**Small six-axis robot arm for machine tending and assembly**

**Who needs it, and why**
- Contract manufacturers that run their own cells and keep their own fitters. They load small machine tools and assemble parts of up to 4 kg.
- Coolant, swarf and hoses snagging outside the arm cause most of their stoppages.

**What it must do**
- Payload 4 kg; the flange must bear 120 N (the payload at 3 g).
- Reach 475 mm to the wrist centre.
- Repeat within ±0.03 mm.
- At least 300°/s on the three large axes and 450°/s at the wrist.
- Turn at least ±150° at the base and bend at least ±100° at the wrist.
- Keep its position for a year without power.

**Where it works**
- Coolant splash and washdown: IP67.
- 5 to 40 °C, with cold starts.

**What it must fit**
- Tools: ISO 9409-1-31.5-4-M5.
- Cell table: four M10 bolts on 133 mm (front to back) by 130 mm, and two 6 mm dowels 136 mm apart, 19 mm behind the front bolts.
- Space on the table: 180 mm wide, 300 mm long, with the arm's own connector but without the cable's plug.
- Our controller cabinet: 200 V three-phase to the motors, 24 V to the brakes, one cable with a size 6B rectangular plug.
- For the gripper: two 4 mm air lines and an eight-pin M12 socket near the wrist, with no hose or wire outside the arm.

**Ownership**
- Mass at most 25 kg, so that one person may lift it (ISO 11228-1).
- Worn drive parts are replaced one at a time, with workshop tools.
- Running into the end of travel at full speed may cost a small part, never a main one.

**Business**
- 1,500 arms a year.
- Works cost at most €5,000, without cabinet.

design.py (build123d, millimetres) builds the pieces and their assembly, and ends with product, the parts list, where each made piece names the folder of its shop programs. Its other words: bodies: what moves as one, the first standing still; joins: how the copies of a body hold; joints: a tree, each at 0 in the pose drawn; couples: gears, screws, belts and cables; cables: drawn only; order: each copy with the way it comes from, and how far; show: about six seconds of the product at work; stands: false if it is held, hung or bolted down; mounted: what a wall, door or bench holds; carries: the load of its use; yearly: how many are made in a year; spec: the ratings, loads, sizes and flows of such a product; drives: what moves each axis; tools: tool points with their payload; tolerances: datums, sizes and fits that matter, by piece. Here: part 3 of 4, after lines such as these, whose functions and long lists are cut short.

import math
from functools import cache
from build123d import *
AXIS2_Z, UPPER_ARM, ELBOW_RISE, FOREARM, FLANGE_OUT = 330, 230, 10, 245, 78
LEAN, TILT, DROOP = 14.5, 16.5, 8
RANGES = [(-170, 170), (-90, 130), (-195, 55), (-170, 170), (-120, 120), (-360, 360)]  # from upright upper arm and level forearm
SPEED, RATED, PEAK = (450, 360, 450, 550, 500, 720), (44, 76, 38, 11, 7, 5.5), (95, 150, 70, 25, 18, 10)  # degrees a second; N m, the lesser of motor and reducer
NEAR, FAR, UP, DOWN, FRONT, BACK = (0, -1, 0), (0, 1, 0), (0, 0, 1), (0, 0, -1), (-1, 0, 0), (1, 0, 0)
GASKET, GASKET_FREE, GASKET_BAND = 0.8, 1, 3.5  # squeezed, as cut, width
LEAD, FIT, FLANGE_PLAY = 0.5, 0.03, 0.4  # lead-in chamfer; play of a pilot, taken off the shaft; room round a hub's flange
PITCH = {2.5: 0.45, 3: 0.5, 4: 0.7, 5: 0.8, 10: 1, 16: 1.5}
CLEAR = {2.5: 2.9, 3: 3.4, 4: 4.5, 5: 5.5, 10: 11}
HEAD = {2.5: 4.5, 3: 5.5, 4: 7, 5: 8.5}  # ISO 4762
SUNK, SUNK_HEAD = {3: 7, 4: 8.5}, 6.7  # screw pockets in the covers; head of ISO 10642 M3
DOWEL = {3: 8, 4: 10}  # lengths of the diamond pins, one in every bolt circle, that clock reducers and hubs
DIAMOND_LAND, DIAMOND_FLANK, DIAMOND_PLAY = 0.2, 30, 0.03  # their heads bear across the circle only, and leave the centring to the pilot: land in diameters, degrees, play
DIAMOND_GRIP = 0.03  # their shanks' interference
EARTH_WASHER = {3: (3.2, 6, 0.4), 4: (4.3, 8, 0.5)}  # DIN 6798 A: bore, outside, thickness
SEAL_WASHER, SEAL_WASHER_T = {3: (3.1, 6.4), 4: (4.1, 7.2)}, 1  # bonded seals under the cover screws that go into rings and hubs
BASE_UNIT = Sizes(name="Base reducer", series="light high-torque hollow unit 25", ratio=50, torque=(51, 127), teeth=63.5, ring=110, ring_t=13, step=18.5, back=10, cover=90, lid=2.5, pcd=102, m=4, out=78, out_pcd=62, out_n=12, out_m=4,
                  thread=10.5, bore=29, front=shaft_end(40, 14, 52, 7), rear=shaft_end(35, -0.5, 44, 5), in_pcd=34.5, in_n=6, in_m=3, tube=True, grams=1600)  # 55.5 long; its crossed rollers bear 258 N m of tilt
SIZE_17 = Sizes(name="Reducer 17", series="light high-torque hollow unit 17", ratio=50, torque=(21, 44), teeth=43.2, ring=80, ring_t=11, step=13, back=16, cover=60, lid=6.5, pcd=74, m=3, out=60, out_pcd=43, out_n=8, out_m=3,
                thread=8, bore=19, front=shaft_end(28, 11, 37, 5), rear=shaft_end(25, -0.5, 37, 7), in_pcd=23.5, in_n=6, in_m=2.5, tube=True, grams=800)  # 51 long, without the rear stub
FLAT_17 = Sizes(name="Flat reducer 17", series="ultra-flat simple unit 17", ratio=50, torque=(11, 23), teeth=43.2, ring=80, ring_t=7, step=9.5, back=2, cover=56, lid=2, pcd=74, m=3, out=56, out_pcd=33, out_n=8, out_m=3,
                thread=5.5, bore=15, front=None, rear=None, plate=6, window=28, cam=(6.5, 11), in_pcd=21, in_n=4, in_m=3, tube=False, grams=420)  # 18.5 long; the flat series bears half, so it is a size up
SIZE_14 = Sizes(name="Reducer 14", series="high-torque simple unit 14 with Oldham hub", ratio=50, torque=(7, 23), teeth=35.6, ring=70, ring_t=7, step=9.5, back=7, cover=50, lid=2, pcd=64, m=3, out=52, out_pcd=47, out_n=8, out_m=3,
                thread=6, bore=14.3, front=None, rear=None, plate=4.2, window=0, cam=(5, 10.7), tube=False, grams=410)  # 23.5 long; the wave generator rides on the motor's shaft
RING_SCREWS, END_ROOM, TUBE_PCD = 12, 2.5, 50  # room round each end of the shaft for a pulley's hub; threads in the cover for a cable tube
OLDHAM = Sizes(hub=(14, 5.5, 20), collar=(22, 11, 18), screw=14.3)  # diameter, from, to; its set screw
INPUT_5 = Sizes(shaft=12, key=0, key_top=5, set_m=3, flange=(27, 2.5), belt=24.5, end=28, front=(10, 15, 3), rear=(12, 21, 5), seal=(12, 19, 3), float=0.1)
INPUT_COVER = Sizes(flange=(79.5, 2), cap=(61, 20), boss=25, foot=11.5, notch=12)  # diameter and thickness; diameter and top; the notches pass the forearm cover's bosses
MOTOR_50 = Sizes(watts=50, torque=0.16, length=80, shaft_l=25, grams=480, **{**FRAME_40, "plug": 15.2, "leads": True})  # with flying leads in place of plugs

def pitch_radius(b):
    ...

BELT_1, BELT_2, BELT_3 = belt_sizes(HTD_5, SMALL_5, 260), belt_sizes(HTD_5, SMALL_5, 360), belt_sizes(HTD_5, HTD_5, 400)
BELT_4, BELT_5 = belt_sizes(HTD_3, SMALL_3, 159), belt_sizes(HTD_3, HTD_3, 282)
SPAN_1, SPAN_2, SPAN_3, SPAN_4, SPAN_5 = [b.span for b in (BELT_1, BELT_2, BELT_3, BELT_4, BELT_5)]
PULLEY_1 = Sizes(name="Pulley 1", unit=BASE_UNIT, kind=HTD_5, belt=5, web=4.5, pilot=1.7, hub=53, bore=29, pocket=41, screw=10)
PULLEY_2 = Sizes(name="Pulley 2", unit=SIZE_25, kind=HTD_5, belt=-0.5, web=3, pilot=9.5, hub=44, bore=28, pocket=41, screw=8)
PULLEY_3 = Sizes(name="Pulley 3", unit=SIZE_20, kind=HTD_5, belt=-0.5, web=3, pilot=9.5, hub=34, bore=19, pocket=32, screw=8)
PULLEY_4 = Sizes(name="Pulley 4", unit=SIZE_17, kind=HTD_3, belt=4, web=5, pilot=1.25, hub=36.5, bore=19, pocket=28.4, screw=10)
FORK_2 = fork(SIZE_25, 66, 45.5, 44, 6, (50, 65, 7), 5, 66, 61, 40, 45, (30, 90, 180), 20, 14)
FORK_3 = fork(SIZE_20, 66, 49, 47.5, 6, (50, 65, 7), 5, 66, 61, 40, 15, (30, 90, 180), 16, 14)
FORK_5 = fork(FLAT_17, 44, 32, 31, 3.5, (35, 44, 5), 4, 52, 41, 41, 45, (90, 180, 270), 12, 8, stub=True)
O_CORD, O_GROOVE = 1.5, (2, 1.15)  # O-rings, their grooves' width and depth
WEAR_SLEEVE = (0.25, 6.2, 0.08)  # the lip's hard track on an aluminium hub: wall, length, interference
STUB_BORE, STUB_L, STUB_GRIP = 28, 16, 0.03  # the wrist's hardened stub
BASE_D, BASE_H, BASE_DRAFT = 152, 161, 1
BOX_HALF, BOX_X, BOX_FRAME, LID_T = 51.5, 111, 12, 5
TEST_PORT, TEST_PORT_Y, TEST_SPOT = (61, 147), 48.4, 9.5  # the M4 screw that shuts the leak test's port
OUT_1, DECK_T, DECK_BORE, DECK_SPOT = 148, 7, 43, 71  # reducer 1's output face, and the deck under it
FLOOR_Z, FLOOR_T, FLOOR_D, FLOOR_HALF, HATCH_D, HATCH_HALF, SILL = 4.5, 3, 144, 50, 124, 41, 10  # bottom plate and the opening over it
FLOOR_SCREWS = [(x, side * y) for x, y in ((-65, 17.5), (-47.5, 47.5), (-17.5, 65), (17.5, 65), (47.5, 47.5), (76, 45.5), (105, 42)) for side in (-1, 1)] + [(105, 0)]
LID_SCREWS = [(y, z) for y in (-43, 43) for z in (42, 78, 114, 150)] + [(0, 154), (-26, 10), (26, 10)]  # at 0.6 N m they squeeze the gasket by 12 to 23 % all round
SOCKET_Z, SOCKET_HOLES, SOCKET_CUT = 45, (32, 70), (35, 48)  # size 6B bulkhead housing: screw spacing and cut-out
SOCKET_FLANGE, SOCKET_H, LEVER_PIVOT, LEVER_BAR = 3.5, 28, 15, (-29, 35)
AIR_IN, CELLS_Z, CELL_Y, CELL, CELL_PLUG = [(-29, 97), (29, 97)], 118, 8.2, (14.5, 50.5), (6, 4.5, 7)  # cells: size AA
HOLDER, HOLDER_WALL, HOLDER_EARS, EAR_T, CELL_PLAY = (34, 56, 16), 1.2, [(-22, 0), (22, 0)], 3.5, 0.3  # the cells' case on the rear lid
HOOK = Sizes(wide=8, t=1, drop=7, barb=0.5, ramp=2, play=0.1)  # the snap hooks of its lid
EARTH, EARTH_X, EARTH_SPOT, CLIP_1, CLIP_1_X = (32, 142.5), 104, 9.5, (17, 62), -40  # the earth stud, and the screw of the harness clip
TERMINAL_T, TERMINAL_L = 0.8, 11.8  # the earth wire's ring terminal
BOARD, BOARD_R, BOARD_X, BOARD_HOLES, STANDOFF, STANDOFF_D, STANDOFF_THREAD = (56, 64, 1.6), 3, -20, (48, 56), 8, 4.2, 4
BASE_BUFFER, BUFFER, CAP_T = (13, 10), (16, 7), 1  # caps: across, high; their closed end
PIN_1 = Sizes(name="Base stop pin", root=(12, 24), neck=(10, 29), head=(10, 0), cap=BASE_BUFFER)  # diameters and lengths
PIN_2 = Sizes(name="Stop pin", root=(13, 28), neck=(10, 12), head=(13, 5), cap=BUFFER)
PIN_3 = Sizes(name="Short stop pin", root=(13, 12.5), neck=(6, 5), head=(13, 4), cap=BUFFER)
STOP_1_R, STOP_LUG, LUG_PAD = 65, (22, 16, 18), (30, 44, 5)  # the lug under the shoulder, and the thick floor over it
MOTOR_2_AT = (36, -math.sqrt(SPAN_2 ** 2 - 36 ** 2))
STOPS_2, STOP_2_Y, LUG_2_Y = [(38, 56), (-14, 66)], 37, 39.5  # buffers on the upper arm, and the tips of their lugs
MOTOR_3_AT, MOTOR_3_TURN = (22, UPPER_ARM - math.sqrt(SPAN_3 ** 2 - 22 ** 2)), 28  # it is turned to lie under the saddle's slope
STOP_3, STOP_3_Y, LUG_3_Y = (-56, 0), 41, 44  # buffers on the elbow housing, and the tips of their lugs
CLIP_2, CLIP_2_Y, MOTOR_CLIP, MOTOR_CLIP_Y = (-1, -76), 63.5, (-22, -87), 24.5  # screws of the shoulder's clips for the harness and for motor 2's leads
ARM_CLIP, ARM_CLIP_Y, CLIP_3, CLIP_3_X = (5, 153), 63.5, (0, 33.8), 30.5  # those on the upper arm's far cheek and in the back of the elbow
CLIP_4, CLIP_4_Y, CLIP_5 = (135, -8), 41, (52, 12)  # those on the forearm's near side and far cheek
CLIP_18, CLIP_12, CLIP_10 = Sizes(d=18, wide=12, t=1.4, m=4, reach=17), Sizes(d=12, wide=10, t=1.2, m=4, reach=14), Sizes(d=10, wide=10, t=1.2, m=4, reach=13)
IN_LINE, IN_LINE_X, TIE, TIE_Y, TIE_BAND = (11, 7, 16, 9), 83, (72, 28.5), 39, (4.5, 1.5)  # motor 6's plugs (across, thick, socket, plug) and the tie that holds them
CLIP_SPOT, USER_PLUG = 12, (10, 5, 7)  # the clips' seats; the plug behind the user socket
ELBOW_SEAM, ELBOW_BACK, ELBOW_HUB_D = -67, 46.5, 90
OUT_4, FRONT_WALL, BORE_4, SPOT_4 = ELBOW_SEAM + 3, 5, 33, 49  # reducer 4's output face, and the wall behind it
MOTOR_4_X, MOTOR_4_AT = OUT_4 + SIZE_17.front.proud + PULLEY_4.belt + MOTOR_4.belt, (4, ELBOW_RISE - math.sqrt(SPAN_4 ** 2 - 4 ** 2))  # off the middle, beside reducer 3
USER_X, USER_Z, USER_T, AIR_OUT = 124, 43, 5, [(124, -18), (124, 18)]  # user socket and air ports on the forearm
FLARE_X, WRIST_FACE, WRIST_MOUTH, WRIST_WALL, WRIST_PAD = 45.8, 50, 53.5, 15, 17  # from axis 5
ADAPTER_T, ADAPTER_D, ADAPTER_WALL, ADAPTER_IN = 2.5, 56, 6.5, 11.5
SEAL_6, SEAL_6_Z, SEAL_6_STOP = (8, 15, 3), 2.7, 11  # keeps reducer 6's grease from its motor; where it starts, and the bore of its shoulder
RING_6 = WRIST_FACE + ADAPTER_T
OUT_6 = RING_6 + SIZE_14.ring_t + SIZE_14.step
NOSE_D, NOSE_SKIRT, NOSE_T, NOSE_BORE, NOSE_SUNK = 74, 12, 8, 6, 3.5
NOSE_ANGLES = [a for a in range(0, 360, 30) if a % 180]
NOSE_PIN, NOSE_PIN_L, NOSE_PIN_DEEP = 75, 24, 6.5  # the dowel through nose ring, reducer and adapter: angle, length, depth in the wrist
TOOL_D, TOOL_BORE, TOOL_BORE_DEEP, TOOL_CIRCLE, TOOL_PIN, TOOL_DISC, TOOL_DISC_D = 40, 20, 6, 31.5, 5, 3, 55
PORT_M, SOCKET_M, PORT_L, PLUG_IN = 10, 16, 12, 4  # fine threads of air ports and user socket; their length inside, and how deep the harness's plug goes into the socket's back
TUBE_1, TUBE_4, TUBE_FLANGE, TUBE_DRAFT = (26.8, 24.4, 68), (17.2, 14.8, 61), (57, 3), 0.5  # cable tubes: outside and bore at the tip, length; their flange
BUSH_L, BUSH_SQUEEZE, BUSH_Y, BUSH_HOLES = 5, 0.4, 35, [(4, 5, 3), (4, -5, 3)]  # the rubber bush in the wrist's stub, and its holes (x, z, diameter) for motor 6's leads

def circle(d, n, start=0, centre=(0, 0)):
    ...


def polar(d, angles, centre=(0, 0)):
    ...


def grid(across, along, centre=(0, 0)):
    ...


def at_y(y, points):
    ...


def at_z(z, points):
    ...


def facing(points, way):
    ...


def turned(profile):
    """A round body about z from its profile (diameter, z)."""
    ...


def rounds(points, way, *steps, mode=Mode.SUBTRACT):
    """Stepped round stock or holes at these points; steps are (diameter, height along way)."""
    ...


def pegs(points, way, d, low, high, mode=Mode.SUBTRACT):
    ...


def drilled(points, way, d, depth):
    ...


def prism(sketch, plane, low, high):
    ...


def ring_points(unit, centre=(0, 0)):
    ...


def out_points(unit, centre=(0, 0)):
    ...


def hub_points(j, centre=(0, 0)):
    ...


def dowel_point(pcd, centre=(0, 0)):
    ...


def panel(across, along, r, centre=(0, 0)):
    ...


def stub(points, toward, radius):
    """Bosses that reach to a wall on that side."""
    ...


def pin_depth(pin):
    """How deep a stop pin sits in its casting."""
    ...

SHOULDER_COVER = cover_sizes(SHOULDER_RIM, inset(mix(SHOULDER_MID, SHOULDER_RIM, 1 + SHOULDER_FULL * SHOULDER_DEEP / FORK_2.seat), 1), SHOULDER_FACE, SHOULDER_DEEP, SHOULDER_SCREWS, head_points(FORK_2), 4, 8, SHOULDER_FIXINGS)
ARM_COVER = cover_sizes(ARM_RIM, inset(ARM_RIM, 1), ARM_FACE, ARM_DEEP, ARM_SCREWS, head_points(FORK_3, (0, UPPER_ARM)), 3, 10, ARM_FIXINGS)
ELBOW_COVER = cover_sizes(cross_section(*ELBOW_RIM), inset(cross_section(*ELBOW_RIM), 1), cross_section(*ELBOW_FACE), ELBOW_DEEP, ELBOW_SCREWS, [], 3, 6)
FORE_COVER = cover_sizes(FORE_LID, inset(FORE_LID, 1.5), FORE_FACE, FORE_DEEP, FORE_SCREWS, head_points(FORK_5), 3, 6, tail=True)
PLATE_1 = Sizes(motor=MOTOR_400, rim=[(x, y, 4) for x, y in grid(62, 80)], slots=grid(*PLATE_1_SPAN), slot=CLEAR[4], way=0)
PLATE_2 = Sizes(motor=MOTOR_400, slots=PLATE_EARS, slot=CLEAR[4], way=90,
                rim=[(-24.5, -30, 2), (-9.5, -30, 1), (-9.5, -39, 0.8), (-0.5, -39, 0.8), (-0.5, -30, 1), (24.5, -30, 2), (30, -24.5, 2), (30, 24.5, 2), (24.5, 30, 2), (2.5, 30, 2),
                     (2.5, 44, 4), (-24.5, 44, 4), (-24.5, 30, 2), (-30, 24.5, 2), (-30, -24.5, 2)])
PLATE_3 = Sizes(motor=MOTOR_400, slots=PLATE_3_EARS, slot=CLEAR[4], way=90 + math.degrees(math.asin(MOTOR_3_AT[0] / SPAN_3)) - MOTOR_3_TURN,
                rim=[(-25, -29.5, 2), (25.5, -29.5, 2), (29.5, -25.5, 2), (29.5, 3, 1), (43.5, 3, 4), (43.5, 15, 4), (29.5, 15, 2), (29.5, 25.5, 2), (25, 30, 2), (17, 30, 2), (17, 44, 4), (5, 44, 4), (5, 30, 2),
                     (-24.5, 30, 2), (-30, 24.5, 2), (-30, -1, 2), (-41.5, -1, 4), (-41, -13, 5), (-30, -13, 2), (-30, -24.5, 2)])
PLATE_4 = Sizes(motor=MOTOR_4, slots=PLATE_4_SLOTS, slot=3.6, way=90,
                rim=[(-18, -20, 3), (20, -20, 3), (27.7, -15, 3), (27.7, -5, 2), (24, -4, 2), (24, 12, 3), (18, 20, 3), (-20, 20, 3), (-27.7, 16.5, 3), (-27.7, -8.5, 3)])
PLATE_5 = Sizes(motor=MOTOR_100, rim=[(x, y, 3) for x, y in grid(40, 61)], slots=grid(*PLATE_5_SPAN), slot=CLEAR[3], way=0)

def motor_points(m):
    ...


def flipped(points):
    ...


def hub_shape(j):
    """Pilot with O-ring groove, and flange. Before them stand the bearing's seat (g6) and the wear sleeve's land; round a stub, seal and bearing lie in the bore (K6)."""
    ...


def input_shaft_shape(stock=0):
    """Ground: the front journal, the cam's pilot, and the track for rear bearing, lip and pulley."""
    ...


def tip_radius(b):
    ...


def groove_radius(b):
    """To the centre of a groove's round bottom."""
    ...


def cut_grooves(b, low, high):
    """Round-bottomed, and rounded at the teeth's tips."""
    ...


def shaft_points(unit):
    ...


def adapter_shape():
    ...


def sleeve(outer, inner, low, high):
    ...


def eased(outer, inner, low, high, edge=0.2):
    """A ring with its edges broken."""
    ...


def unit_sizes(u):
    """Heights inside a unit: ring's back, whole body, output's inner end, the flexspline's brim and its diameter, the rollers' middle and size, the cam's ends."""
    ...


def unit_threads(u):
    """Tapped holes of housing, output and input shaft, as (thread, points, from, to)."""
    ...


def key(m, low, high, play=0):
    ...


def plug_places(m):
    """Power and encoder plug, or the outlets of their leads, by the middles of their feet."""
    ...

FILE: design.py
@cache
def make_bought_pulley(m, b, flanges):
    """Keyed, or held on a flat, with a set screw in the bottom of a groove, and set on the shaft by a gauge; a single flange is on the motor's side. z = 0 is the middle of its teeth."""
    with BuildPart() as pulley:
        pegs([(0, 0, 0)], UP, 2 * tip_radius(b), -b.face / 2, b.face / 2, mode=Mode.ADD)
        cut_grooves(b, -b.face / 2, b.face / 2)
        for z in (-b.face / 2 - 0.7, b.face / 2)[:flanges]:
            add(sleeve(b.rim, m.shaft, z, z + 0.7))
        pegs([(0, 0, 0)], UP, m.shaft + FIT, -b.face, b.face)
        if m.key:
            add(key(m, -b.face, b.face, 0.1), mode=Mode.SUBTRACT)
        pegs([(0, 0, 0)], BACK, m.set_m, 0, b.rim)
    return pulley.part


@cache
def make_belt(size):
    """Round the driven pulley at the origin and the motor's at +x; a tooth stands where the strand at +y leaves the driven pulley."""
    b, span, lean, (tooth, high) = size.driven, size.span, size.lean, size.driven.tooth
    large, small, run = pitch_radius(b), pitch_radius(size.driver), span * math.cos(size.lean)
    back = run + small * (math.pi - 2 * lean)

    def at(s, out):
        """s along the pitch line, and out of it."""
        if s < back:
            turn, r, x, along = lean + max(s - run, 0) / small, small + out, span, min(s - run, 0)
        else:
            turn, r, x, along = math.pi - lean + max(s - back - run, 0) / large, large + out, 0, min(s - back - run, 0)
        return (x + r * math.sin(turn) + along * math.cos(turn), r * math.cos(turn) - along * math.sin(turn))

    with BuildPart() as belt:
        with BuildSketch(Plane.XY.offset(-b.width / 2)):
            for out, mode in ((b.back, Mode.ADD), (-b.under, Mode.SUBTRACT)):
                with BuildLine():
                    Line(at(0, out), at(run, out))
                    ThreePointArc(at(run, out), (span + small + out, 0), at(back, out))
                    Line(at(back, out), at(back + run, out))
                    ThreePointArc(at(back + run, out), (-large - out, 0), at(0, out))
                make_face(mode=mode)
            with Locations(*[at(k * b.pitch, tooth - high - b.under) for k in range(size.length // b.pitch)]):
                Circle(tooth)
        extrude(amount=b.width)
    return belt.part


# ---- Bought: bearings, seals and fittings
@cache
def make_bearing_ring(size, outer):
    bore, d, wide = size
    ball, middle = (d - bore) / 4, (d + bore) / 2
    with BuildPart() as ring:
        add(eased(d, middle + 0.6 * ball, 0, wide) if outer else eased(middle - 0.6 * ball, bore, 0, wide))
        add(Pos(0, 0, wide / 2) * Torus(middle / 2, 0.51 * ball, mode=Mode.PRIVATE), mode=Mode.SUBTRACT)
    return ring.part


@cache
def make_bearing_balls(size):
    """Balls and cage as one ring"""
    bore, d, wide = size
    with BuildPart() as balls:
        with Locations((0, 0, wide / 2)):
            Torus((d + bore) / 4, (d - bore) / 8)
    return balls.part


@cache
def make_lip_seal(j):
    """As moulded: its rubber case is larger than the seat, and its lip smaller than the track. It is open at z = 0, the side that faces the weather."""
    d, shaft, wide = j.bearing[1] + 0.2, j.land - 0.6, j.seal
    return turned([(d, 0), (d, wide), (shaft + 2, wide), (shaft + 2, 3.2), (shaft, 1.4), (shaft + 2.4, 0.4), (shaft + 4, 0.4), (shaft + 4, wide - 1.2), (d - 2.4, wide - 1.2), (d - 2.4, 0)])


def make_shaft_seal(size):
    """A small one of the same kind. It is open at z = 0, the side that faces the grease."""
    d, lip, wide = size[1] + 0.2, size[0] - 0.5, size[2]
    return turned([(d, 0), (d, wide), (lip + 1.2, wide), (lip + 1.2, 2), (lip, 1), (lip + 1.4, 0.3), (lip + 2.6, 0.3), (lip + 2.6, wide - 0.8), (d - 1.6, wide - 0.8), (d - 1.6, 0)])


@cache
def make_seal_washer(m):
    """Squeezed; its steel ring and rubber lip are drawn as one"""
    bore, d = SEAL_WASHER[m]
    return sleeve(d, bore, 0, SEAL_WASHER_T)


@cache
def make_o_ring(seat):
    with BuildPart() as ring:
        Torus((seat - O_CORD) / 2, O_CORD / 2)
    return ring.part


@cache
def make_wear_sleeve():
    return sleeve(FORK_2.land + 2 * WEAR_SLEEVE[0], FORK_2.land - WEAR_SLEEVE[2], 0, WEAR_SLEEVE[1])


@cache
def make_buffer(pin):
    """As moulded: a push fit on its pin."""
    (d, high), bore = pin.cap, pin.head[0] - 0.3
    return turned([(bore, 0), (d, 0), (d, high - 1), (d - 2, high), (0, high), (0, high - CAP_T), (bore, high - CAP_T)])


def make_bush(d, holes):
    """As moulded; the slit through which the cables go in is closed"""
    with BuildPart() as bush:
        with BuildSketch():
            Circle((d + BUSH_SQUEEZE) / 2)
            for x, y, hole in holes:
                with Locations((x, y)):
                    Circle(hole / 2, mode=Mode.SUBTRACT)
        extrude(amount=BUSH_L)
    return bush.part


@cache
def make_in_line(plug):
    """The socket on a lead of motor 6, along z from its cable end, or the harness's plug in it. Contacts and latch are left off"""
    across, thick, socket, grip = IN_LINE
    with BuildPart() as half:
        if plug:
            add([prism(panel(across, thick, 0.8), Plane.XY, socket, socket + grip), prism(panel(across - 2, thick - 2, 0.5), Plane.XY, socket - 6, socket)])
        else:
            extrude(panel(across, thick, 0.8), socket)
            add(prism(panel(across - 1.9, thick - 1.9, 0.5), Plane.XY, socket - 6.5, socket), mode=Mode.SUBTRACT)
    return half.part


def make_cable_tie():
    """The screw stands at the origin, and the band lies round both sockets. Its ratchet is left off"""
    (across, thick, socket, _), (wide, t) = IN_LINE, TIE_BAND
    x = IN_LINE_X + socket / 2 - TIE[0]
    with BuildPart() as tie:
        extrude(stub([(0, 0)], (-x + wide / 2, 0), 4), t)
        add(prism(panel(across + 2 * t, 2 * (thick + t), 2, (0, thick + t)) - panel(across, 2 * thick, 0.7, (0, thick + t)), Plane.YZ, -x - wide / 2, -x + wide / 2))
        drilled([(0, 0, t)], UP, CLEAR[3], t)
    return tie.part


def make_user_plug():
    with BuildPart() as plug:
        extrude(Plane.XY.offset(PLUG_IN - PORT_L) * panel(*USER_PLUG[:2], 0.5), USER_PLUG[2], dir=DOWN)
    return plug.part


@cache
def make_dowel(d, length):
    return turned([(0, 0), (0.8 * d, 0), (d, 0.1 * d), (d, length - 0.1 * d), (0.8 * d, length), (0, length)])


@cache
def make_diamond_pin(d, length):
    """The lower half is round and tight; the upper is relieved toward +x and -x."""
    head, land = d - DIAMOND_PLAY, DIAMOND_LAND * d
    waist = land + math.sqrt(head ** 2 - land ** 2) * math.tan(math.radians(DIAMOND_FLANK))
    with BuildPart() as pin:
        add(turned([(0, 0), (0.8 * d, 0), (d + DIAMOND_GRIP, 0.1 * d), (d + DIAMOND_GRIP, length / 2), (head, length / 2), (head, length - 0.1 * d), (0.8 * d, length), (0, length)]))
        with BuildSketch(Plane.XY.offset(length / 2)):
            Circle(d)
            tip = waist / 2 / math.tan(math.radians(DIAMOND_FLANK))
            Polygon((waist / 2, 0), (0, tip), (-waist / 2, 0), (0, -tip), align=None, mode=Mode.SUBTRACT)
        extrude(amount=length / 2, mode=Mode.SUBTRACT)
    return pin.part


@cache
def make_earth_washer(m):
    """Pressed flat; the teeth that bite through the paint are left off"""
    bore, d, t = EARTH_WASHER[m]
    return sleeve(d, bore, 0, t)


@cache
def make_clip(c):
    """The screw stands at the origin; the loop lies at -x, along y."""
    r = c.d / 2 + c.t
    with BuildPart() as clip:
        with BuildSketch(Plane.XZ):
            with Locations((-c.reach, r)):
                Circle(r)
            with Locations((-c.reach, 0)):
                Rectangle(c.reach + c.wide / 2, 2 * c.t, align=Align.MIN)
            with Locations((-c.reach, r)):
                Circle(c.d / 2, mode=Mode.SUBTRACT)
        extrude(amount=c.wide / 2, both=True)
        fillet(clip.edges().filter_by(Axis.Z).group_by(Axis.X)[-1], 0.45 * c.wide)
        drilled([(0, 0, 2 * c.t)], UP, c.m + 0.3, 2 * c.t)
    return clip.part


@cache
def make_cell():
    """With a keyed plug at its lower end, so that it is changed at the rear lid."""
    with BuildPart() as cell:
        add(turned([(0, -CELL[1] / 2), (CELL[0], -CELL[1] / 2), (CELL[0], CELL[1] / 2 - 1), (CELL[0] - 2, CELL[1] / 2), (0, CELL[1] / 2)]))
        extrude(Plane.XY.offset(-CELL[1] / 2) * panel(*CELL_PLUG[:2], 0.5), CELL_PLUG[2], dir=DOWN)
    return cell.part


def cell_height():
    return HOLDER_WALL + CELL[0] / 2


def make_cell_case():
    """A trough for each cell, with end walls and a notch for its plug, and a catch on each side for the lid."""
    across, long, high = HOLDER
    with BuildPart() as case:
        extrude(panel(across, long, 2), high)
        extrude(stub(HOLDER_EARS[:1], (2 * HOLDER_EARS[1][0], 0), 4.5), EAR_T)
        drilled(at_z(EAR_T, HOLDER_EARS), UP, CLEAR[4], EAR_T)
        for side in (-1, 1):
            add(prism(stub([(side * CELL_Y, cell_height() + CELL_PLAY / 2)], (0, high), (CELL[0] + CELL_PLAY) / 2), Plane.XZ, -(CELL[1] + CELL_PLAY) / 2, (CELL[1] + CELL_PLAY) / 2), mode=Mode.SUBTRACT)
            add(prism(panel(CELL_PLUG[0] + 1, 10, 0.5, (side * CELL_Y, -long / 2)), Plane.XY, cell_height() - CELL_PLUG[1] / 2 - 0.5, high), mode=Mode.SUBTRACT)
            add(prism(panel(2 * (HOOK.barb + HOOK.play), HOOK.wide + 1, 0.2, (side * across / 2, 0)), Plane.XY, high - HOOK.drop - HOOK.ramp - 0.5, high - HOOK.drop + HOOK.play), mode=Mode.SUBTRACT)
    return case.part


def make_cell_case_lid():
    """A hook on each side snaps into the case."""
    across, long, high = HOLDER
    inner, tip, catch, top = across / 2 + HOOK.play, across / 2 - HOOK.barb, high - HOOK.drop, high + HOLDER_WALL
    with BuildPart() as lid:
        extrude(Plane.XY.offset(high) * panel(across, long, 2), HOLDER_WALL)
        with BuildSketch(Plane.XZ):
            Polygon((tip, top), (tip, high), (inner, high), (inner, catch), (tip, catch), (inner, catch - HOOK.ramp), (inner + HOOK.t, catch - HOOK.ramp), (inner + HOOK.t, top), align=None)
            mirror(about=Plane.YZ)
        extrude(amount=HOOK.wide / 2, both=True)
    return lid.part


@cache
def make_standoff():
    """Blind, so that the bottom plate stays tight. The hexagon head, 4.8 x 0.9, that sinks itself into the plate is left off"""
    return turned([(0, 0), (STANDOFF_D, 0), (STANDOFF_D, STANDOFF), (3, STANDOFF), (3, STANDOFF - STANDOFF_THREAD), (0, STANDOFF - STANDOFF_THREAD)])


def make_earth_terminal():
    """Ring, neck and crimp barrel along +x."""
    with BuildPart() as terminal:
        with BuildSketch():
            Circle(4.25)
            Rectangle(7.6, 3.4, align=(Align.MIN, Align.CENTER))
            Circle(2.15, mode=Mode.SUBTRACT)
        extrude(amount=TERMINAL_T)
        pegs([(0, 0, 2.02)], BACK, 4, 7, TERMINAL_L, mode=Mode.ADD)
        pegs([(0, 0, 2.02)], BACK, 2.3, 7, TERMINAL_L)
    return terminal.part


@cache
def make_air_port():
    """M5 port outside, push-in for a 4 mm tube inside."""
    with BuildPart() as port:
        with BuildSketch():
            RegularPolygon(6, 6, major_radius=False)
        extrude(amount=3.5)
        rounds([(0, 0, 0)], UP, (PORT_M, 0), (PORT_M, -6), (8.5, -6), (8.5, -PORT_L), mode=Mode.ADD)
        rounds([(0, 0, 0)], UP, (5, 3.5), (5, -2), (2.5, -2), (2.5, -4), (4.1, -4), (4.1, -PORT_L))
    return port.part


def make_user_socket():
    with BuildPart() as socket:
        add(turned([(0, -PORT_L), (SOCKET_M - 2, -PORT_L), (SOCKET_M - 2, -7), (SOCKET_M, -7), (SOCKET_M, 0), (20, 0), (20, 3), (15, 3), (15, 8.5), (14, 9), (12, 9), (12, 0), (8.4, 0), (8.4, 8), (0, 8)]))
        drilled(at_z(8, circle(5.5, 7) + [(0, 0)]), UP, 1, 6)
        extrude(Plane.XY.offset(-PORT_L) * panel(USER_PLUG[0] + 0.1, USER_PLUG[1] + 0.1, 0.5), PLUG_IN, dir=UP, mode=Mode.SUBTRACT)
    return socket.part


def make_connector_housing():
    with BuildPart() as housing:
        extrude(panel(43, 80, 5), SOCKET_FLANGE)
        extrude(panel(43, 58, 5), SOCKET_H)
        extrude(panel(*SOCKET_CUT, 3), SOCKET_H, mode=Mode.SUBTRACT)
        drilled(at_z(SOCKET_FLANGE, grid(*SOCKET_HOLES)), UP, CLEAR[4], SOCKET_FLANGE)
        pegs([(0, 0, LEVER_PIVOT)], FAR, 6, 28, 31.5, mode=Mode.ADD)
        pegs([(0, 0, LEVER_PIVOT)], NEAR, 6, 28, 31.5, mode=Mode.ADD)
    return housing.part


def make_connector_insert():
    with BuildPart() as insert:
        add(prism(panel(*SOCKET_CUT, 3), Plane.XY, 2, SOCKET_H - 9))
        pegs(at_z(SOCKET_H - 9, [(x, y) for x in range(-12, 13, 6) for y in range(-20, 21, 4)]), UP, 1.6, 0, 7, mode=Mode.ADD)
    return insert.part


def make_connector_lever():
    with BuildPart() as lever:
        with BuildSketch(Plane.XZ) as arm:
            SlotCenterPoint(((LEVER_BAR[0]) / 2, (LEVER_PIVOT + LEVER_BAR[1]) / 2), LEVER_BAR, 11)
            with Locations((0, LEVER_PIVOT)):
                Circle(3, mode=Mode.SUBTRACT)
        add([prism(arm.sketch_local, Plane.XZ, y, y + 1.5) for y in (-31, 29.5)])
        pegs(at_y(0, [LEVER_BAR]), FAR, 10, -30, 30, mode=Mode.ADD)
        add(prism(stub([LEVER_BAR], (-7, 7), 3), Plane.XZ, -18, 18))  # thumb grip
    return lever.part


@cache
def make_screw(kind, m, length):
    shank = [(m, 0), (m, 0.3 - length), (m - 0.6, -length), (0, -length)]
    if kind == "Cap":
        top, profile = m, [(0, m), (HEAD[m] - 0.5, m), (HEAD[m], m - 0.25), (HEAD[m], 0), *shank]
    elif kind == "Button":
        top, profile = 0.55 * m, [(0, 0.55 * m), (0.8 * m, 0.55 * m), (1.5 * m, 0.35 * m), (1.9 * m, 0.08 * m), (1.9 * m, 0), *shank]
    elif kind == "Countersunk":
        top, profile = 0, [(0, 0), (SUNK_HEAD, 0), (m, (m - SUNK_HEAD) / 2), *shank[1:]]
    else:
        top, profile = 0, [(0, 0), *shank]
    with BuildPart() as screw:
        add(turned(profile))
        with BuildSketch(Plane.XY.offset(top)):
            RegularPolygon({"Cap": 0.4, "Set": 0.25}.get(kind, 0.3) * m, 6, major_radius=False)
        extrude(amount=-0.45 * m, mode=Mode.SUBTRACT)
    return screw.part


# ---- Where everything sits, and the order in which it goes together
FRAMES = {"base": Location(), "shoulder": Pos(0, 0, AXIS2_Z)}
FRAMES["upper arm"] = FRAMES["shoulder"] * Rot(0, LEAN, 0)
FRAMES["elbow"] = FRAMES["upper arm"] * Pos(0, 0, UPPER_ARM) * Rot(0, TILT - LEAN, 0)
FRAMES["forearm"] = FRAMES["elbow"] * Pos(-FOREARM, 0, ELBOW_RISE)
FRAMES["wrist"] = FRAMES["flange"] = FRAMES["forearm"] * Rot(0, -TILT - DROOP, 0)
PLACES, BODIES, BOUGHT, JOINS, JOINTS, COUPLES, DRIVES = {}, {link: [] for link in FRAMES}, {}, [], [], [], []
FLIP = Rot(180, 0, 0)


def face(link, way, out, centre=(0, 0)):
    """A frame on a side of a link, with z out of that side and y upward."""
    origin = Vector(way) * out + (Vector(centre[0], 0, centre[1]) if way[1] else Vector(0, *centre))
    return FRAMES[link] * Plane(origin, Vector(UP).cross(Vector(way)), way).location


def spot(frame, point=(0, 0, 0)):
    return [round(v, 4) for v in (frame * Pos(*point)).position]


def aim(frame, way=UP):
    return [round(v, 6) for v in (frame * Pos(*way)).position - frame.position]


def put(name, body, *places, **bought):
    known = PLACES.setdefault(name, [])
    copies = [f"{name}-{len(known) + k + 1}" for k in range(len(places))]
    known += places
    BODIES.setdefault(body, []).extend(copies)
    if bought:
        BOUGHT[name] = bought
    return copies


def step(copies, frame, travel, way=UP):
    return {"put": copies, "from": aim(frame, way), "travel": travel}


def fit(name, body, frame, travel=40, way=UP, **bought):
    return step(put(name, body, frame, **bought), frame, travel, way)


def group(name, first, steps, frame, travel, way=UP):
    """Built aside, then brought in as one."""
    return [{"group": name, "steps": [{"put": first}, *steps]}, step(["@" + name], frame, travel, way)]


def screws(kind, m, length, body, frame, points, z, way=UP):
    standard = {"Cap": "ISO4762", "Button": "ISO7380", "Countersunk": "ISO10642", "Set": "ISO4026"}[kind]
    places = [frame * at for at in facing(at_z(z, points), way)]
    finish = "blackened steel" if kind in ("Cap", "Set") or body == "flange" else "stainless steel"
    return step(put(f"{kind} screw M{m}x{length}", body, *places, bought=f"{standard} M{m}x{length}", finish=finish), frame, length + 3, way)


def earthed(kind, m, length, body, frame, points, z, travel):
    """Screws of which the first has a toothed washer, to bond what they hold."""
    washer = fit(f"Earth washer M{m}", body, frame * Pos(*points[0], z), travel, bought=f"serrated lock washer DIN 6798 A, M{m}", material="stainless steel", finish="stainless steel")
    rows = [(points[:1], z + EARTH_WASHER[m][2]), (points[1:], z)]
    return [washer, *[{**screws(kind, m, length, body, frame, row, seat), "travel": length + travel} for row, seat in rows if row]]


def dowel(d, pcd, body, frame, z, way, length=None, into=None):
    """A diamond pin, pressed half its length into the link; or a plain pin, so far into it, that passes through several pieces."""
    length = length or DOWEL[d]
    place = frame * facing(at_z(z, dowel_point(pcd)), way)[0] * Pos(0, 0, -(into or length / 2))
    sold = dict(bought=f"ISO2338 {d}x{length}") if into else dict(bought=f"diamond locating pin {d} x {length}, press-fit shank, hardened and ground", material="tool steel")
    pin = put(f"Dowel {d}x{length}", body, place, finish="ground steel", **sold)
    JOINS.append([*pin, "Tool flange-1" if body == "flange" else f"{body.capitalize()}-1", "press"])
    return step(pin, frame, 30, way)


def threads(rows, male=False):
    return [{"male": male, "d": m, "pitch": PITCH[m], "from": [*p, start], "to": [*p, end]} for m, points, start, end in rows for p in points]


def last(name):
    return f"{name}-{len(PLACES[name])}"


def hinge(name, on, moves, frame, way=UP, **more):
    JOINTS.append({"name": name, "type": "hinge", "on": on, "moves": moves, "at": spot(frame), "axis": aim(frame, way), **more})


def unit_part(u, share=0, finish="ground steel", material="alloy steel", **more):
    """Housing and output have their shares of the unit's mass; the small parts weigh as they are drawn."""
    return dict(bought=f"strain wave reducer, {u.series}, {u.ratio}:1, {u.torque[0]} N m, {u.torque[1]} N m peak", material=material, finish=finish, **({"grams": round(share * u.grams)} if share else {}), **more)


def reducer(u, housing, output, shaft=None):
    """The parts of a strain wave unit; housing, output and shaft are each (body, frame). A simple unit's wave generator goes in with the shaft that carries it."""
    holes, s = unit_threads(u), unit_sizes(u)
    parts = [*put(f"{u.name} housing", *housing, **unit_part(u, 0.33 if shaft else 0.38, "blackened steel", threads=threads(holes.housing))),
             *put(f"{u.name} output", *output, **unit_part(u, 0.36 if shaft else 0.42, threads=threads(holes.output))),
             *put(f"{u.name} flexspline", *housing, **unit_part(u)),
             *put(f"{u.name} crossed rollers", *housing, **unit_part(u)),
             *put(f"{u.name} seal", *housing, **unit_part(u, finish="black rubber", material="rubber NBR"))]
    if shaft:
        parts += [*put(f"{u.name} wave generator", *shaft, **unit_part(u, threads=threads(holes.shaft))),
                  *put(f"{u.name} front bearing", output[0], output[1] * Pos(0, 0, END_ROOM), **unit_part(u)),
                  *put(f"{u.name} rear bearing", housing[0], housing[1] * Pos(0, 0, s.length - END_ROOM - u.rear.wide), **unit_part(u))]
    return parts


def gearing(n, u, shaft, ratio):
    COUPLES.append({"follows": shaft, "drive": f"axis {n}", "ratio": ratio, "between": [last(f"{u.name} wave generator"), last(f"{u.name} {'output' if ratio > 0 else 'flexspline'}")], "unit": True})


def motor_part(m, share, finish, material="steel"):
    return dict(bought=f"AC servomotor {m.watts} W 200 V, {m.torque} N m, {m.rpm} rpm at most, {m.frame} mm frame, shaft {m.shaft} x {m.shaft_l}, 24 V brake, absolute encoder" + ", flying leads" * m.leads,
                material=material, finish=finish, grams=round(share * m.grams, 1))


def motor(n, m, link, frame, turning):
    name, ends = f"Motor {m.watts} W", [frame * Pos(*p) for p in plug_places(m)]
    parts = [*put(f"{name} stator", link, frame, **motor_part(m, 0.5, "aluminium")), *put(f"{name} rotor", f"rotor {n}", turning, **motor_part(m, 0.19, "ground steel")),
             *put(f"{name} brake", link, frame, **motor_part(m, 0.24, "blackened steel")), *put(f"{name} encoder", link, frame, **motor_part(m, 0.06, "black plastic", "PBT-GF30")),
             *put(f"{name} {'lead outlet' if m.leads else 'plug'}", link, *ends, **motor_part(m, 0.005, "grey plastic", "PA6"))]
    hinge(f"rotor {n}", link, f"rotor {n}", frame)
    DRIVES.append({"joint": f"axis {n}", "by": parts[:2], "rated": RATED[n - 1], "peak": PEAK[n - 1], "speed": SPEED[n - 1], "brake": True})
    return parts


def motor_screws(m, link, frame, into):
    return screws("Cap", m.m, m.flange + into, link, frame, motor_points(m), -m.flange, DOWN)


def bought_pulley(name, body, frame, m, b, flanges):
    """On its shaft, with the longest set screw that stays under the belt."""
    root = groove_radius(b) - b.groove / 2
    length = 8 if m.key_top + 8 < root else 4
    sold = f"timing pulley HTD {b.pitch}M, {b.teeth} teeth, {('no flanges', 'one flange', 'flanged')[flanges]}, {m.shaft} mm{' keyed' * bool(m.key)} bore"
    thread = {"male": False, "d": m.set_m, "pitch": PITCH[m.set_m], "from": [m.key_top + 0.1 if m.key else m.shaft / 2, 0, 0], "to": [root, 0, 0]}
    return [fit(name, body, frame, 25, bought=sold, material="aluminium", finish="aluminium", threads=[thread]),
            {**screws("Set", m.set_m, length, body, frame * Rot(0, 90, 0), [(0, 0)], m.key_top + length), "travel": 20}]


def screwed_pulley(n, p, frame, travel):
    return [fit(p.name, f"input {n}", frame, travel), screws("Cap", p.unit.in_m, p.screw, f"input {n}", frame, shaft_points(p.unit), p.web)]


def groove_turn(size):
    """From the line toward the motor to the driven pulley's first groove."""
    return 90 - math.degrees(size.lean)


def belt_drive(n, link, size, plane, plate_name, plate, plate_frame, plug_turn, deep=0, before_motor=list):
    """Motor on its plate, and belt. The belt's plane has its origin on the joint and x toward the motor; deep is how far inside a link it lies.
    The plate slides in its slots; a spring balance on the motor sets the belt's pull while the plate's screws are tightened."""
    b, m, way = size.driver, plate.motor, DOWN if deep else UP
    wheel = plane * Pos(size.span, 0, 0) * Rot(0, 0, groove_turn(size) + math.degrees(size.span * math.cos(size.lean) % b.pitch / pitch_radius(b)))
    frame = plate_frame * Rot(0, 0, plug_turn)
    belt = put(f"Belt {n}", link, plane, bought=f"timing belt HTD {size.length}-{b.pitch}M-{b.width}", material="rubber CR", finish="black rubber")
    # Deep in a link the belt goes on first, up to the driven pulley's flange, and the motor's pulley enters it with its open end
    steps = [step(belt, plane, deep, DOWN), *before_motor()] if deep else []
    steps += group(f"motor {n}", motor(n, m, link, frame, wheel * Pos(0, 0, -m.belt)),
                   [fit(plate_name, link, plate_frame), motor_screws(m, link, frame, m.plate), *bought_pulley(f"Motor pulley {n}", f"rotor {n}", wheel, m, b, 1 if deep else 2)], frame, m.length + 45, way)
    steps += [screws("Cap", m.m, m.plate + m.m + 2, link, plate_frame, plate.slots, 0 if deep else m.plate, way)]
    if not deep:  # in the open it slips over the driven pulley, which has no flanges, with the plate slid in
        steps += [{"put": belt, "in_place": "wound"}]
    hinge(f"input {n}", link, f"input {n}", plane)
    COUPLES.append({"follows": f"rotor {n}", "drive": f"input {n}", "between": [f"Motor pulley {n}-1", f"Pulley {n}-1"], "belt": f"Belt {n}-1"})
    return steps


def o_ring(body, frame, groove):
    seat, z = groove
    return step(put(f"O-ring {seat - 2 * O_CORD:g}", body, frame * Pos(0, 0, z + O_GROOVE[0] / 2), bought=f"ORING {seat - 2 * O_CORD:g}x{O_CORD}"), frame, 25, DOWN)


def lip_seal(name, j, body, frame, way, seat):
    seal = fit(name, body, frame, 40, way, bought=f"rotary shaft seal {j.land} x {j.bearing[1]} x {j.seal}, NBR, stainless spring", material="rubber NBR", finish="black rubber", grams=3 if j.stub else 9)
    JOINS.append([last(name), seat, "press"])
    return seal


def shaft_seal(size, body, frame, way, seat):
    name = "Shaft seal {}x{}x{}".format(*size)
    seal = fit(name, body, frame, 20, way, bought="rotary shaft seal {} x {} x {}, FKM, for grease".format(*size), material="rubber FKM", finish="black rubber", grams=0.5)
    JOINS.append([last(name), seat, "press"])
    return seal


def bearing(size, grams, outside, inside, frame, way, seat, kind="sealed 2RS"):
    name = "Bearing {}x{}x{}".format(*size)
    sold = lambda share: dict(bought="thin section ball bearing {} x {} x {}, {}".format(*size, kind), material="bearing steel", finish="ground steel", grams=round(share * grams, 1))
    rings = [*put(f"{name} outer ring", outside, frame, **sold(0.45)), *put(f"{name} balls", outside, frame, **sold(0.14)), *put(f"{name} inner ring", inside, frame, **sold(0.41))]
    JOINS.append([rings[0], seat, "press"])
    return step(rings, frame, 45, way)


def support_side(n, j, outer, inner, centre):
    """The far side of a fork: bearing, lip seal on its hard track, and the hollow hub."""
    hub, link, hub_name = face(outer, FAR, j.ring_y, centre), f"{inner.capitalize()}-1", f"Support hub {n}-1"
    first, steps, on_hub = put(f"Support hub {n}", outer, hub), [], [o_ring(outer, hub, hub_shape(j).groove)]
    if j.stub:
        steps += [fit("Wrist stub", inner, face(inner, FAR, j.foot_y))]
        JOINS.append(["Wrist stub-1", link, "press"])
        on_hub += [bearing(j.bearing, 15, outer, inner, face(outer, FAR, j.gap + j.seal + 0.5), DOWN, hub_name), lip_seal("Wrist lip seal", j, outer, face(outer, FAR, j.gap), DOWN, hub_name)]
    else:
        steps += [bearing(j.bearing, 51, inner, outer, face(inner, FAR, j.foot_y), UP, link), lip_seal("Lip seal", j, inner, face(inner, FAR, j.half) * FLIP, DOWN, link)]
        on_hub += [fit("Wear sleeve", outer, face(outer, FAR, j.gap - WEAR_SLEEVE[1], centre), 30, DOWN, bought=f"shaft wear sleeve {j.land} x {WEAR_SLEEVE[1]}, hard stainless steel, plunge ground", material="stainless steel", finish="ground steel")]
        JOINS.append([last("Wear sleeve"), hub_name, "press"])
    steps += [dowel(j.unit.m, j.unit.pcd, outer, hub * Rot(0, 0, 180), 0, UP), *group(f"hub {n}", first, on_hub, hub, 45)]
    return steps + [screws("Cap", j.unit.m, j.ring_screw, outer, hub, flipped(hub_points(j)), j.unit.ring_t)]


def simple_input(housing, shaft):
    """What carries the cam of reducer 5: the shaft that is screwed to it, and the cover with its bearing and seal."""
    u, i, lid = FLAT_17, INPUT_5, "Input cover 5-1"
    cam = put(f"{u.name} wave generator", "input 5", shaft, **unit_part(u, threads=threads(unit_threads(u).shaft)))
    steps = group("cam 5", cam, [fit("Input shaft 5", "input 5", shaft, 30, DOWN), screws("Cap", u.in_m, 6, "input 5", shaft, shaft_points(u), input_shaft_shape().flange, DOWN)], housing, 40)
    in_cover = [bearing(i.rear, 6, "forearm", "input 5", housing * Pos(0, 0, INPUT_COVER.foot), DOWN, lid, "open"), shaft_seal(i.seal, "forearm", housing * Pos(0, 0, INPUT_COVER.cap[1] - i.seal[2]), UP, lid)]
    return steps + group("cover 5", put("Input cover 5", "forearm", housing), in_cover, housing, 30)


def fork_joint(n, j, outer, inner, centre, p, size, motor_at, plate_name, plate, plug_turn, plate_turn=0):
    """A link between two cheeks: reducer and belt on the near side, its support on the far side. p is the pulley on a unit that has its own input shaft."""
    u, s = j.unit, unit_sizes(j.unit)
    housing, output = face(outer, NEAR, j.out_y, centre), face(inner, NEAR, j.out_y)
    toward = math.degrees(math.atan2(motor_at[1] - centre[1], motor_at[0] - centre[0]))
    shaft = housing * Rot(0, 0, toward + groove_turn(size))
    steps = [dowel(u.m, u.pcd, outer, housing, u.step, UP), dowel(u.out_m, u.out_pcd, inner, output, 0, UP)]
    if p:
        end, flange = s.length + u.rear.proud, 0
        steps += [step(reducer(u, (outer, housing), (inner, output), (f"input {n}", shaft)), housing, 55)]
        level, pulley = end + p.belt, screwed_pulley(n, p, shaft * Pos(0, 0, end), 20)
    else:
        level, flange = INPUT_5.belt, INPUT_COVER.flange[1]
        steps += [bearing(INPUT_5.front, 1.4, inner, f"input {n}", output * Pos(0, 0, -INPUT_5.front[2]), UP, "Wrist-1", "open"), step(reducer(u, (outer, housing), (inner, output)), housing, 55), *simple_input(housing, shaft)]
        pulley = bought_pulley(f"Pulley {n}", f"input {n}", shaft * Pos(0, 0, level), INPUT_5, size.driven, 0)
    steps += [screws("Cap", u.m, j.ring_screw + flange, outer, housing, ring_points(u), s.top + flange),
              {**screws("Cap", u.out_m, j.out_screw, inner, output, out_points(u), j.screw_y - j.out_y, DOWN), "travel": 2 * j.seat}]
    gearing(n, u, f"input {n}", u.ratio + 1)
    steps += support_side(n, j, outer, inner, centre) + pulley
    return steps + belt_drive(n, outer, size, housing * Pos(0, 0, level) * Rot(0, 0, toward), plate_name, plate, face(outer, NEAR, j.seat, motor_at) * Rot(0, 0, plate_turn), plug_turn)


def hollow_joint(n, u, fixed, moving, frame, toward, p, size, ring_screw, out_screw, wall, plate_name, plate, plug_turn, travel, before_motor=list):
    """A link that turns on the end of another: it carries the reducer's ring and the cable tube, and the belt drives through the output."""
    s, shaft, end = unit_sizes(u), frame * Rot(0, 0, toward + groove_turn(size)), -u.front.proud
    lid, plane = frame * Pos(0, 0, s.length), frame * Pos(0, 0, end - p.belt) * Rot(0, 0, toward)
    parts, tube = reducer(u, (moving, frame), (fixed, frame), (f"input {n}", shaft)), [fit(f"Cable tube {n}", moving, lid, 75), screws("Cap", 3, 8, moving, lid, circle(TUBE_PCD, 4, 45), TUBE_FLANGE[1])]
    gearing(n, u, f"input {n}", -u.ratio)
    steps = [dowel(u.out_m, u.out_pcd, fixed, frame, 0, UP)]
    steps += group(moving, put(moving.capitalize(), moving, FRAMES[moving]), [dowel(u.m, u.pcd, moving, frame, s.top, DOWN), *group(f"reducer {n}", parts, tube, frame, 55, DOWN),
                                                                              screws("Cap", u.m, ring_screw, moving, frame, ring_points(u), u.step, DOWN)], frame, 60)
    steps += [screws("Cap", u.out_m, out_screw, fixed, frame, out_points(u), -wall, DOWN)]
    plate_frame = frame * Pos(*polar(2 * size.span, [toward])[0], end - p.belt - plate.motor.belt)
    return steps + screwed_pulley(n, p, shaft * Pos(0, 0, end) * FLIP, travel) + belt_drive(n, fixed, size, plane, plate_name, plate, plate_frame, plug_turn, travel, before_motor)


def flange_joint():
    """Motor 6's leads are fed out through the open stub first, and drawn after as the motor goes in; then the slit bush closes round them."""
    u = SIZE_14
    output, seat, nose, tool = face("wrist", BACK, -OUT_6), face("wrist", FRONT, WRIST_FACE - ADAPTER_IN), face("wrist", FRONT, RING_6 + u.ring_t), face("flange", FRONT, OUT_6)
    frame, ring = seat * Rot(0, 0, 180), output * Rot(0, 0, NOSE_PIN)
    set_thread = [{"male": False, "d": 3, "pitch": PITCH[3], "from": [MOTOR_50.key_top + 0.1, 0, OLDHAM.screw], "to": [OLDHAM.collar[0] / 2, 0, OLDHAM.screw]}]
    cam = [*put(f"{u.name} wave generator", "rotor 6", output, **unit_part(u)), *put(f"{u.name} Oldham hub", "rotor 6", output, **unit_part(u, threads=set_thread))]
    steps = [dowel(3, u.pcd, "wrist", ring, OUT_6 - WRIST_FACE, DOWN, NOSE_PIN_L, NOSE_PIN_DEEP)]
    in_adapter = [o_ring("wrist", seat, adapter_shape().groove), shaft_seal(SEAL_6, "wrist", seat * Pos(0, 0, SEAL_6_Z + SEAL_6[2]) * FLIP, UP, "Motor adapter-1")]
    steps += group("motor 6", motor(6, MOTOR_50, "wrist", frame, frame), [
        *group("adapter", put("Motor adapter", "wrist", seat), in_adapter, seat, 35), motor_screws(MOTOR_50, "wrist", frame, 5),
        fit("Motor 50 W key", "rotor 6", frame, 10, BACK, **motor_part(MOTOR_50, 0.002, "ground steel")), step(cam, seat, 25),
        screws("Set", 3, 5, "rotor 6", output * Pos(0, 0, OLDHAM.screw) * Rot(0, 90, 0), [(0, 0)], MOTOR_50.key_top + 5)], seat, 100)
    steps += [step(reducer(u, ("wrist", ring), ("flange", output)), seat, 35), fit("Nose ring", "wrist", nose), screws("Cap", 3, 20, "wrist", nose, polar(u.pcd, NOSE_ANGLES), NOSE_T - NOSE_SUNK),
              *group("tool flange", put("Tool flange", "flange", tool), [dowel(3, u.out_pcd, "flange", output, 0, UP, 2 * TOOL_DISC)], tool, 40), screws("Countersunk", 3, 8, "flange", tool, out_points(u), TOOL_DISC)]
    gearing(6, u, "rotor 6", u.ratio + 1)
    JOINS.append(["Wrist bush-1", "Wrist stub-1", "press"])
    return steps + [fit("Wrist bush", "wrist", face("wrist", FAR, BUSH_Y), 20, bought=f"slit cable bush {STUB_BORE} x {BUSH_L}, two holes, NBR", material="rubber NBR", finish="black rubber")]


def buffer(link, frame, pin):
    name, finish = ("Base buffer", "black plastic") if link == "base" else ("Buffer", "#c9c9c9 plastic")
    steps = [fit(pin.name, link, frame * Pos(0, 0, -pin_depth(pin)), pin_depth(pin) + 10),
             fit(name, link, frame, 15, bought="stop cap {} x {} for a {} pin, urethane rubber 90 Shore A".format(*pin.cap, pin.head[0]), material="TPU", finish=finish)]
    JOINS.extend([[last(pin.name), f"{link.capitalize()}-1", "press"], [last(name), last(pin.name), "press"]])
    return steps


def clip(c, link, frame, way=UP):
    return [fit(f"Cable clip {c.d}", link, frame, 25, way, bought=f"nylon P-clip {c.d} mm, {c.wide} wide, M{c.m}", material="PA6", finish="black plastic"), screws("Button", c.m, 8, link, frame, [(0, 0)], 2 * c.t)]


def in_line_y(k):
    return TIE_Y + TIE_BAND[1] + (k + 0.5) * IN_LINE[1]

def in_line_plugs():
    """Motor 6's leads are plugged under the forearm's far cover; the two pairs have different keys."""
    frame, pairs = face("forearm", FAR, TIE_Y, TIE), [FRAMES["forearm"] * Plane((IN_LINE_X, in_line_y(k), TIE[1]), UP, BACK).location for k in (0, 1)]
    sold = dict(bought="in-line crimp connector, 2.5 mm pitch, 8 ways, 250 V 4 A, keyed and latched", material="PA6", finish="grey plastic", grams=1.5)
    sockets, plugs = put("Lead socket", "forearm", *pairs, **sold), put("Lead plug", "forearm", *pairs, **sold)
    JOINS.extend([socket, "Cable tie-1", "tie"] for socket in sockets)
    tie = put("Cable tie", "forearm", frame, bought=f"cable tie with screw eye M3, {TIE_BAND[0]} wide", material="PA6", finish="black plastic")
    return [*group("leads 6", tie, [step(list(pair), pairs[0], 30) for pair in zip(sockets, plugs)], frame, 25), screws("Button", 3, 6, "forearm", frame, [(0, 0)], TIE_BAND[1])]


def user_socket(top):
    """It is screwed in bare, and then plugged from inside."""
    frame = top * Pos(USER_X, 0)
    sold = lambda **more: dict(bought="circular socket M12 A, 8 pins, front mount M16x1.5 with sealing ring, 30 V 2 A, with a latched plug at its back", **more)
    return [fit("User socket", "forearm", frame, 20, **sold(material="brass", finish="nickel", grams=20, threads=threads([(SOCKET_M, [(0, 0)], 0, -7)], True))),
            fit("User plug", "forearm", frame, 8, DOWN, **sold(material="PA6", finish="grey plastic", grams=0.5))]


def cells():
    frame = face("base", FRONT, -BOX_X - GASKET, (0, CELLS_Z))
    sold = lambda grams: dict(bought="case for two AA encoder cells with leads, snap lid", material="PP", finish="black plastic", grams=grams)
    steps = [fit("Cell case", "base", frame, **sold(9)), screws("Button", 4, 8, "base", frame, HOLDER_EARS, EAR_T)]
    places = [frame * Pos(side * CELL_Y, 0, cell_height() + CELL_PLAY / 2) * Rot(-90, 0, 0) for side in (-1, 1)]
    steps += [step(put("Backup cell", "base", *places, bought="lithium thionyl chloride battery ER14505, 3.6 V 2.4 Ah, sleeved, with keyed plug", material="steel", finish="#7a3fa0 plastic", grams=20), frame, 25)]
    JOINS.append(["Cell case lid-1", "Cell case-1", "snap"])
    return steps + [fit("Cell case lid", "base", frame, 14, **sold(2))]


def air_ports(link, frame, points):
    return step(put("Air port", link, *[frame * Pos(*p) for p in points], bought="bulkhead air port M10x1 with sealing ring, M5 to 4 mm push-in, 10 bar", material="brass", finish="nickel", threads=threads([(PORT_M, [(0, 0)], 0, -6)], True)), frame, 20)


def close(name, gasket, c, link, seat, kind, length, far=False):
    """Gasket, cover and screws; a far cover is the mirror image of the near one."""
    lid, sided = seat * Pos(0, 0, GASKET), flipped if far else list
    middle = seat * Pos(0, 0, GASKET / 2) * Rot(0, 180 * far, 0) * Pos(0, 0, -GASKET_FREE / 2)
    steps = [step(put(gasket, link, middle), seat, 30), fit(name, link, lid)]
    if c.sealed:
        places = [lid * Pos(*p, c.floor - SEAL_WASHER_T) for p in sided(c.sealed)]
        steps += [step(put(f"Sealing washer M{c.m}", link, *places, bought=f"bonded sealing washer M{c.m}, stainless steel and NBR, captive on its screw", material="rubber NBR", finish="black rubber", grams=0.15), lid, c.deep)]
    return steps + earthed(kind, c.m, length, link, lid, sided(c.screws), c.floor, c.deep + 3)


def close_base():
    floor, lid = Pos(0, 0, FLOOR_Z - GASKET - FLOOR_T), face("base", BACK, BOX_X + GASKET)
    posts, socket = grid(*BOARD_HOLES, (BOARD_X, 0)), lid * Pos(0, SOCKET_Z, LID_T)
    standoffs = put("Standoff", "base", *[floor * Pos(*p) for p in posts], bought=f"blind clinch standoff M3, {STANDOFF} long, for a {STANDOFF_D} hole, zinc-plated steel", material="steel", finish="zinc steel", grams=0.72,
                    threads=threads([(3, [(0, 0)], STANDOFF, STANDOFF - STANDOFF_THREAD)]))
    JOINS.extend([post, "Bottom plate-1", "press"] for post in standoffs)  # clinched
    earth = face("base", BACK, EARTH_X, EARTH) * Rot(0, 0, -90)
    steps = [fit("Earth terminal", "base", earth, 15, bought="crimp ring terminal M4, bare, 1.5-2.5 mm2", material="copper, tinned", finish="tin", grams=0.7), *earthed("Button", 4, 8, "base", earth, [(0, 0)], TERMINAL_T, 10)]
    steps += [fit("Floor gasket", "base", Pos(0, 0, FLOOR_Z - (GASKET + GASKET_FREE) / 2), 20, DOWN)]
    steps += group("floor", put("Bottom plate", "base", floor), [step(standoffs, floor, 12, DOWN), fit("Battery board", "base", floor * Pos(BOARD_X, 0, STANDOFF)),
                                                                 screws("Cap", 3, 5, "base", floor, posts, STANDOFF + BOARD[2])], floor, 30, DOWN)
    steps += [screws("Countersunk", 3, 10, "base", floor, FLOOR_SCREWS, 0, DOWN), fit("Lid gasket", "base", face("base", BACK, BOX_X + (GASKET - GASKET_FREE) / 2))]
    sold = lambda finish, material, grams: dict(bought="rectangular connector size 6B, bulkhead housing with gasket and lever, 55 contacts and earth, 250 V 10 A", material=material, finish=finish, grams=grams)
    connector = [*put("Connector housing", "base", socket, **sold("black paint", "aluminium", 75)), *put("Connector insert", "base", socket, **sold("grey plastic", "PC", 45)), *put("Connector lever", "base", socket, **sold("black plastic", "PC", 12))]
    steps += group("lid", put("Rear lid", "base", lid), [step(connector, lid, 20), screws("Cap", 4, 8, "base", socket, grid(*SOCKET_HOLES), SOCKET_FLANGE), air_ports("base", lid * Pos(0, 0, LID_T), AIR_IN), *cells()], lid, 40)
    return steps + [*earthed("Button", 4, 12, "base", lid, LID_SCREWS, LID_T, 5), screws("Button", 4, 6, "base", face("base", NEAR, TEST_PORT_Y), [TEST_PORT], 0)]


def lay_out():
    top, reducer_1 = FRAMES["forearm"] * Pos(0, 0, USER_Z), Pos(0, 0, OUT_1)
    order = [{"put": put("Base", "base", FRAMES["base"])}, *buffer("base", Pos(-STOP_1_R, 0, BASE_H), PIN_1)]
    anchor = lambda: clip(CLIP_18, "base", face("base", BACK, CLIP_1_X, CLIP_1))  # the harness is led through each joint as that is built, and anchored here once belt 1 is round it
    order += hollow_joint(1, BASE_UNIT, "base", "shoulder", reducer_1, 0, PULLEY_1, BELT_1, 20, 16, DECK_T, "Motor plate 1", PLATE_1, 180, 170, anchor)
    order += [fit("Upper arm", "upper arm", FRAMES["upper arm"], 130), *[s for p in STOPS_2 for s in buffer("upper arm", face("upper arm", NEAR, STOP_2_Y, p), PIN_2)]]
    order += fork_joint(2, FORK_2, "shoulder", "upper arm", (0, 0), PULLEY_2, BELT_2, MOTOR_2_AT, "Motor plate 2", PLATE_2, 180)
    order += group("elbow", put("Elbow", "elbow", FRAMES["elbow"]), [s for way in (NEAR, FAR) for s in buffer("elbow", face("elbow", way, STOP_3_Y, STOP_3), PIN_3)], FRAMES["upper arm"], 120)
    order += fork_joint(3, FORK_3, "upper arm", "elbow", (0, UPPER_ARM), PULLEY_3, BELT_3, MOTOR_3_AT, "Motor plate 3", PLATE_3, -90, MOTOR_3_TURN)
    reducer_4, toward_4 = face("elbow", FRONT, -OUT_4, (0, ELBOW_RISE)), -90 - math.degrees(math.asin(MOTOR_4_AT[0] / SPAN_4))
    order += hollow_joint(4, SIZE_17, "elbow", "forearm", reducer_4, toward_4, PULLEY_4, BELT_4, 16, 12, FRONT_WALL, "Motor plate 4", PLATE_4, 0, 130)
    order += [step(put("Wrist", "wrist", FRAMES["wrist"]), FRAMES["forearm"], 110, FRONT)]
    order += fork_joint(5, FORK_5, "forearm", "wrist", (0, 0), None, BELT_5, (SPAN_5, 0), "Motor plate 5", PLATE_5, 0) + flange_joint()
    order += [*user_socket(top), air_ports("forearm", top, AIR_OUT)]
    order += clip(CLIP_10, "shoulder", face("shoulder", FAR, MOTOR_CLIP_Y, MOTOR_CLIP) * Rot(0, 0, 90)) + clip(CLIP_18, "shoulder", face("shoulder", FAR, CLIP_2_Y, CLIP_2) * Rot(0, 0, 180))
    order += clip(CLIP_18, "upper arm", face("upper arm", FAR, ARM_CLIP_Y, ARM_CLIP)) + clip(CLIP_18, "elbow", face("elbow", BACK, CLIP_3_X, CLIP_3) * Rot(0, 0, 90), (-0.28, 0, 0.96))
    order += clip(CLIP_12, "forearm", face("forearm", NEAR, CLIP_4_Y, CLIP_4)) + clip(CLIP_10, "forearm", face("forearm", FAR, FORK_5.seat, CLIP_5) * Rot(0, 0, -90)) + in_line_plugs() + close_base()
    for side, way, far in (("belt", NEAR, False), ("cable", FAR, True)):
        order += close(f"Shoulder {side} cover", "Shoulder gasket", SHOULDER_COVER, "shoulder", face("shoulder", way, FORK_2.seat), "Cap", 16, far)
        order += close(f"Arm {side} cover", "Arm gasket", ARM_COVER, "upper arm", face("upper arm", way, FORK_3.seat), "Cap", 16, far)
        order += close("Forearm cover", "Forearm gasket", FORE_COVER, "forearm", face("forearm", way, FORK_5.seat) * Rot(0, 0, 180 * far), "Button", 12)
    order += close("Elbow cover", "Elbow gasket", ELBOW_COVER, "elbow", face("elbow", BACK, ELBOW_BACK), "Button", 12)
    links, poses = list(FRAMES), (0, -LEAN, LEAN - TILT, 0, TILT + DROOP, 0)
    for k, way in enumerate((UP, NEAR, NEAR, FRONT, NEAR, FRONT)):
        hinge(f"axis {k + 1}", links[k], links[k + 1], FRAMES[links[k + 1]], way, range=[end - poses[k] for end in RANGES[k]])
    JOINTS.sort(key=lambda joint: joint["name"])
    return order


ORDER = lay_out()

# ---- Harness: loose, greased ETFE cores in a woven sleeve, with no jackets; only each encoder's data pair is screened. The cores of one motor or encoder are drawn as one line
# It is made up and tested on the bench, and threaded up from the base: its plugs pass the cable tubes one by one, and the air tubes go last. It comes out the same way, for a change of belt 1 or 4 too.
# It is anchored before and after every joint, and lies in a loop between. The free lengths are about 270, 300, 225 and 310 mm for axes 1 to 4, laid untwisted at mid-range, so a full swing shears
# a 1.1 mm core by 0.6 % at most and a 1.8 mm screened pair by 1 %; a 5 mm cable at its rated 360 degrees a metre sees 1.6 %. The foam tape in the clips, and the spare length behind rear lid and bottom plate, are left out
POWER_D, ENCODER_D, TRUNK_D, USER_D, AIR_D, BEND = (4, 4, 4, 3.3, 3.3, 3), 3, 6, 3, 4, 3.05  # BEND is the least radius, in diameters
INNER, OUTER = 3.6, 6.9  # rings of lines round the user's
POWER_LANES = {2: (OUTER, 70), 3: (OUTER, 181), 4: (OUTER, 330), 5: (INNER, 241), 6: (INNER, 297)}
ENCODER_LANES = {2: (OUTER, 38), 3: (OUTER, 149), 4: (OUTER, 0), 5: (INNER, 186), 6: (INNER, 352)}
AIR_LANES = {-1: (INNER, 55), 1: (INNER, 125)}


def loop_of(c, screw, seat, way=-1):
    """The middle of a clip's loop: along the clip from its screw, and above its seat."""
    return screw + way * c.reach, seat + c.t + c.d / 2


def run(link, radius, *corners):
    """Corners of the bundle in one link, and its radius in their bends. A fourth number twists the bundle on its way to that corner, in degrees."""
    return [(link, corner[:3], radius, sum(corner[3:])) for corner in corners]


RISER_X, (CHEEK_X, CHEEK_Y), (ARM_X, ARM_Y) = loop_of(CLIP_18, 0, CLIP_1_X)[1], loop_of(CLIP_18, CLIP_2[0], CLIP_2_Y), loop_of(CLIP_18, ARM_CLIP[0], ARM_CLIP_Y, 1)
(ELBOW_Z, ELBOW_X), (LOOP_X, LOOP_Y) = loop_of(CLIP_18, CLIP_3[1], CLIP_3_X), loop_of(CLIP_12, CLIP_4[0], CLIP_4_Y)
# The bundle as far as the corner at which the lines of motors 2, 3 and 4 leave it, and to its end
TO_2 = run("base", 20, (RISER_X, 0, 36, -124), (RISER_X, 0, 77), (0, 0, 112)) + run("shoulder", 20, (0, 0, -131.5))
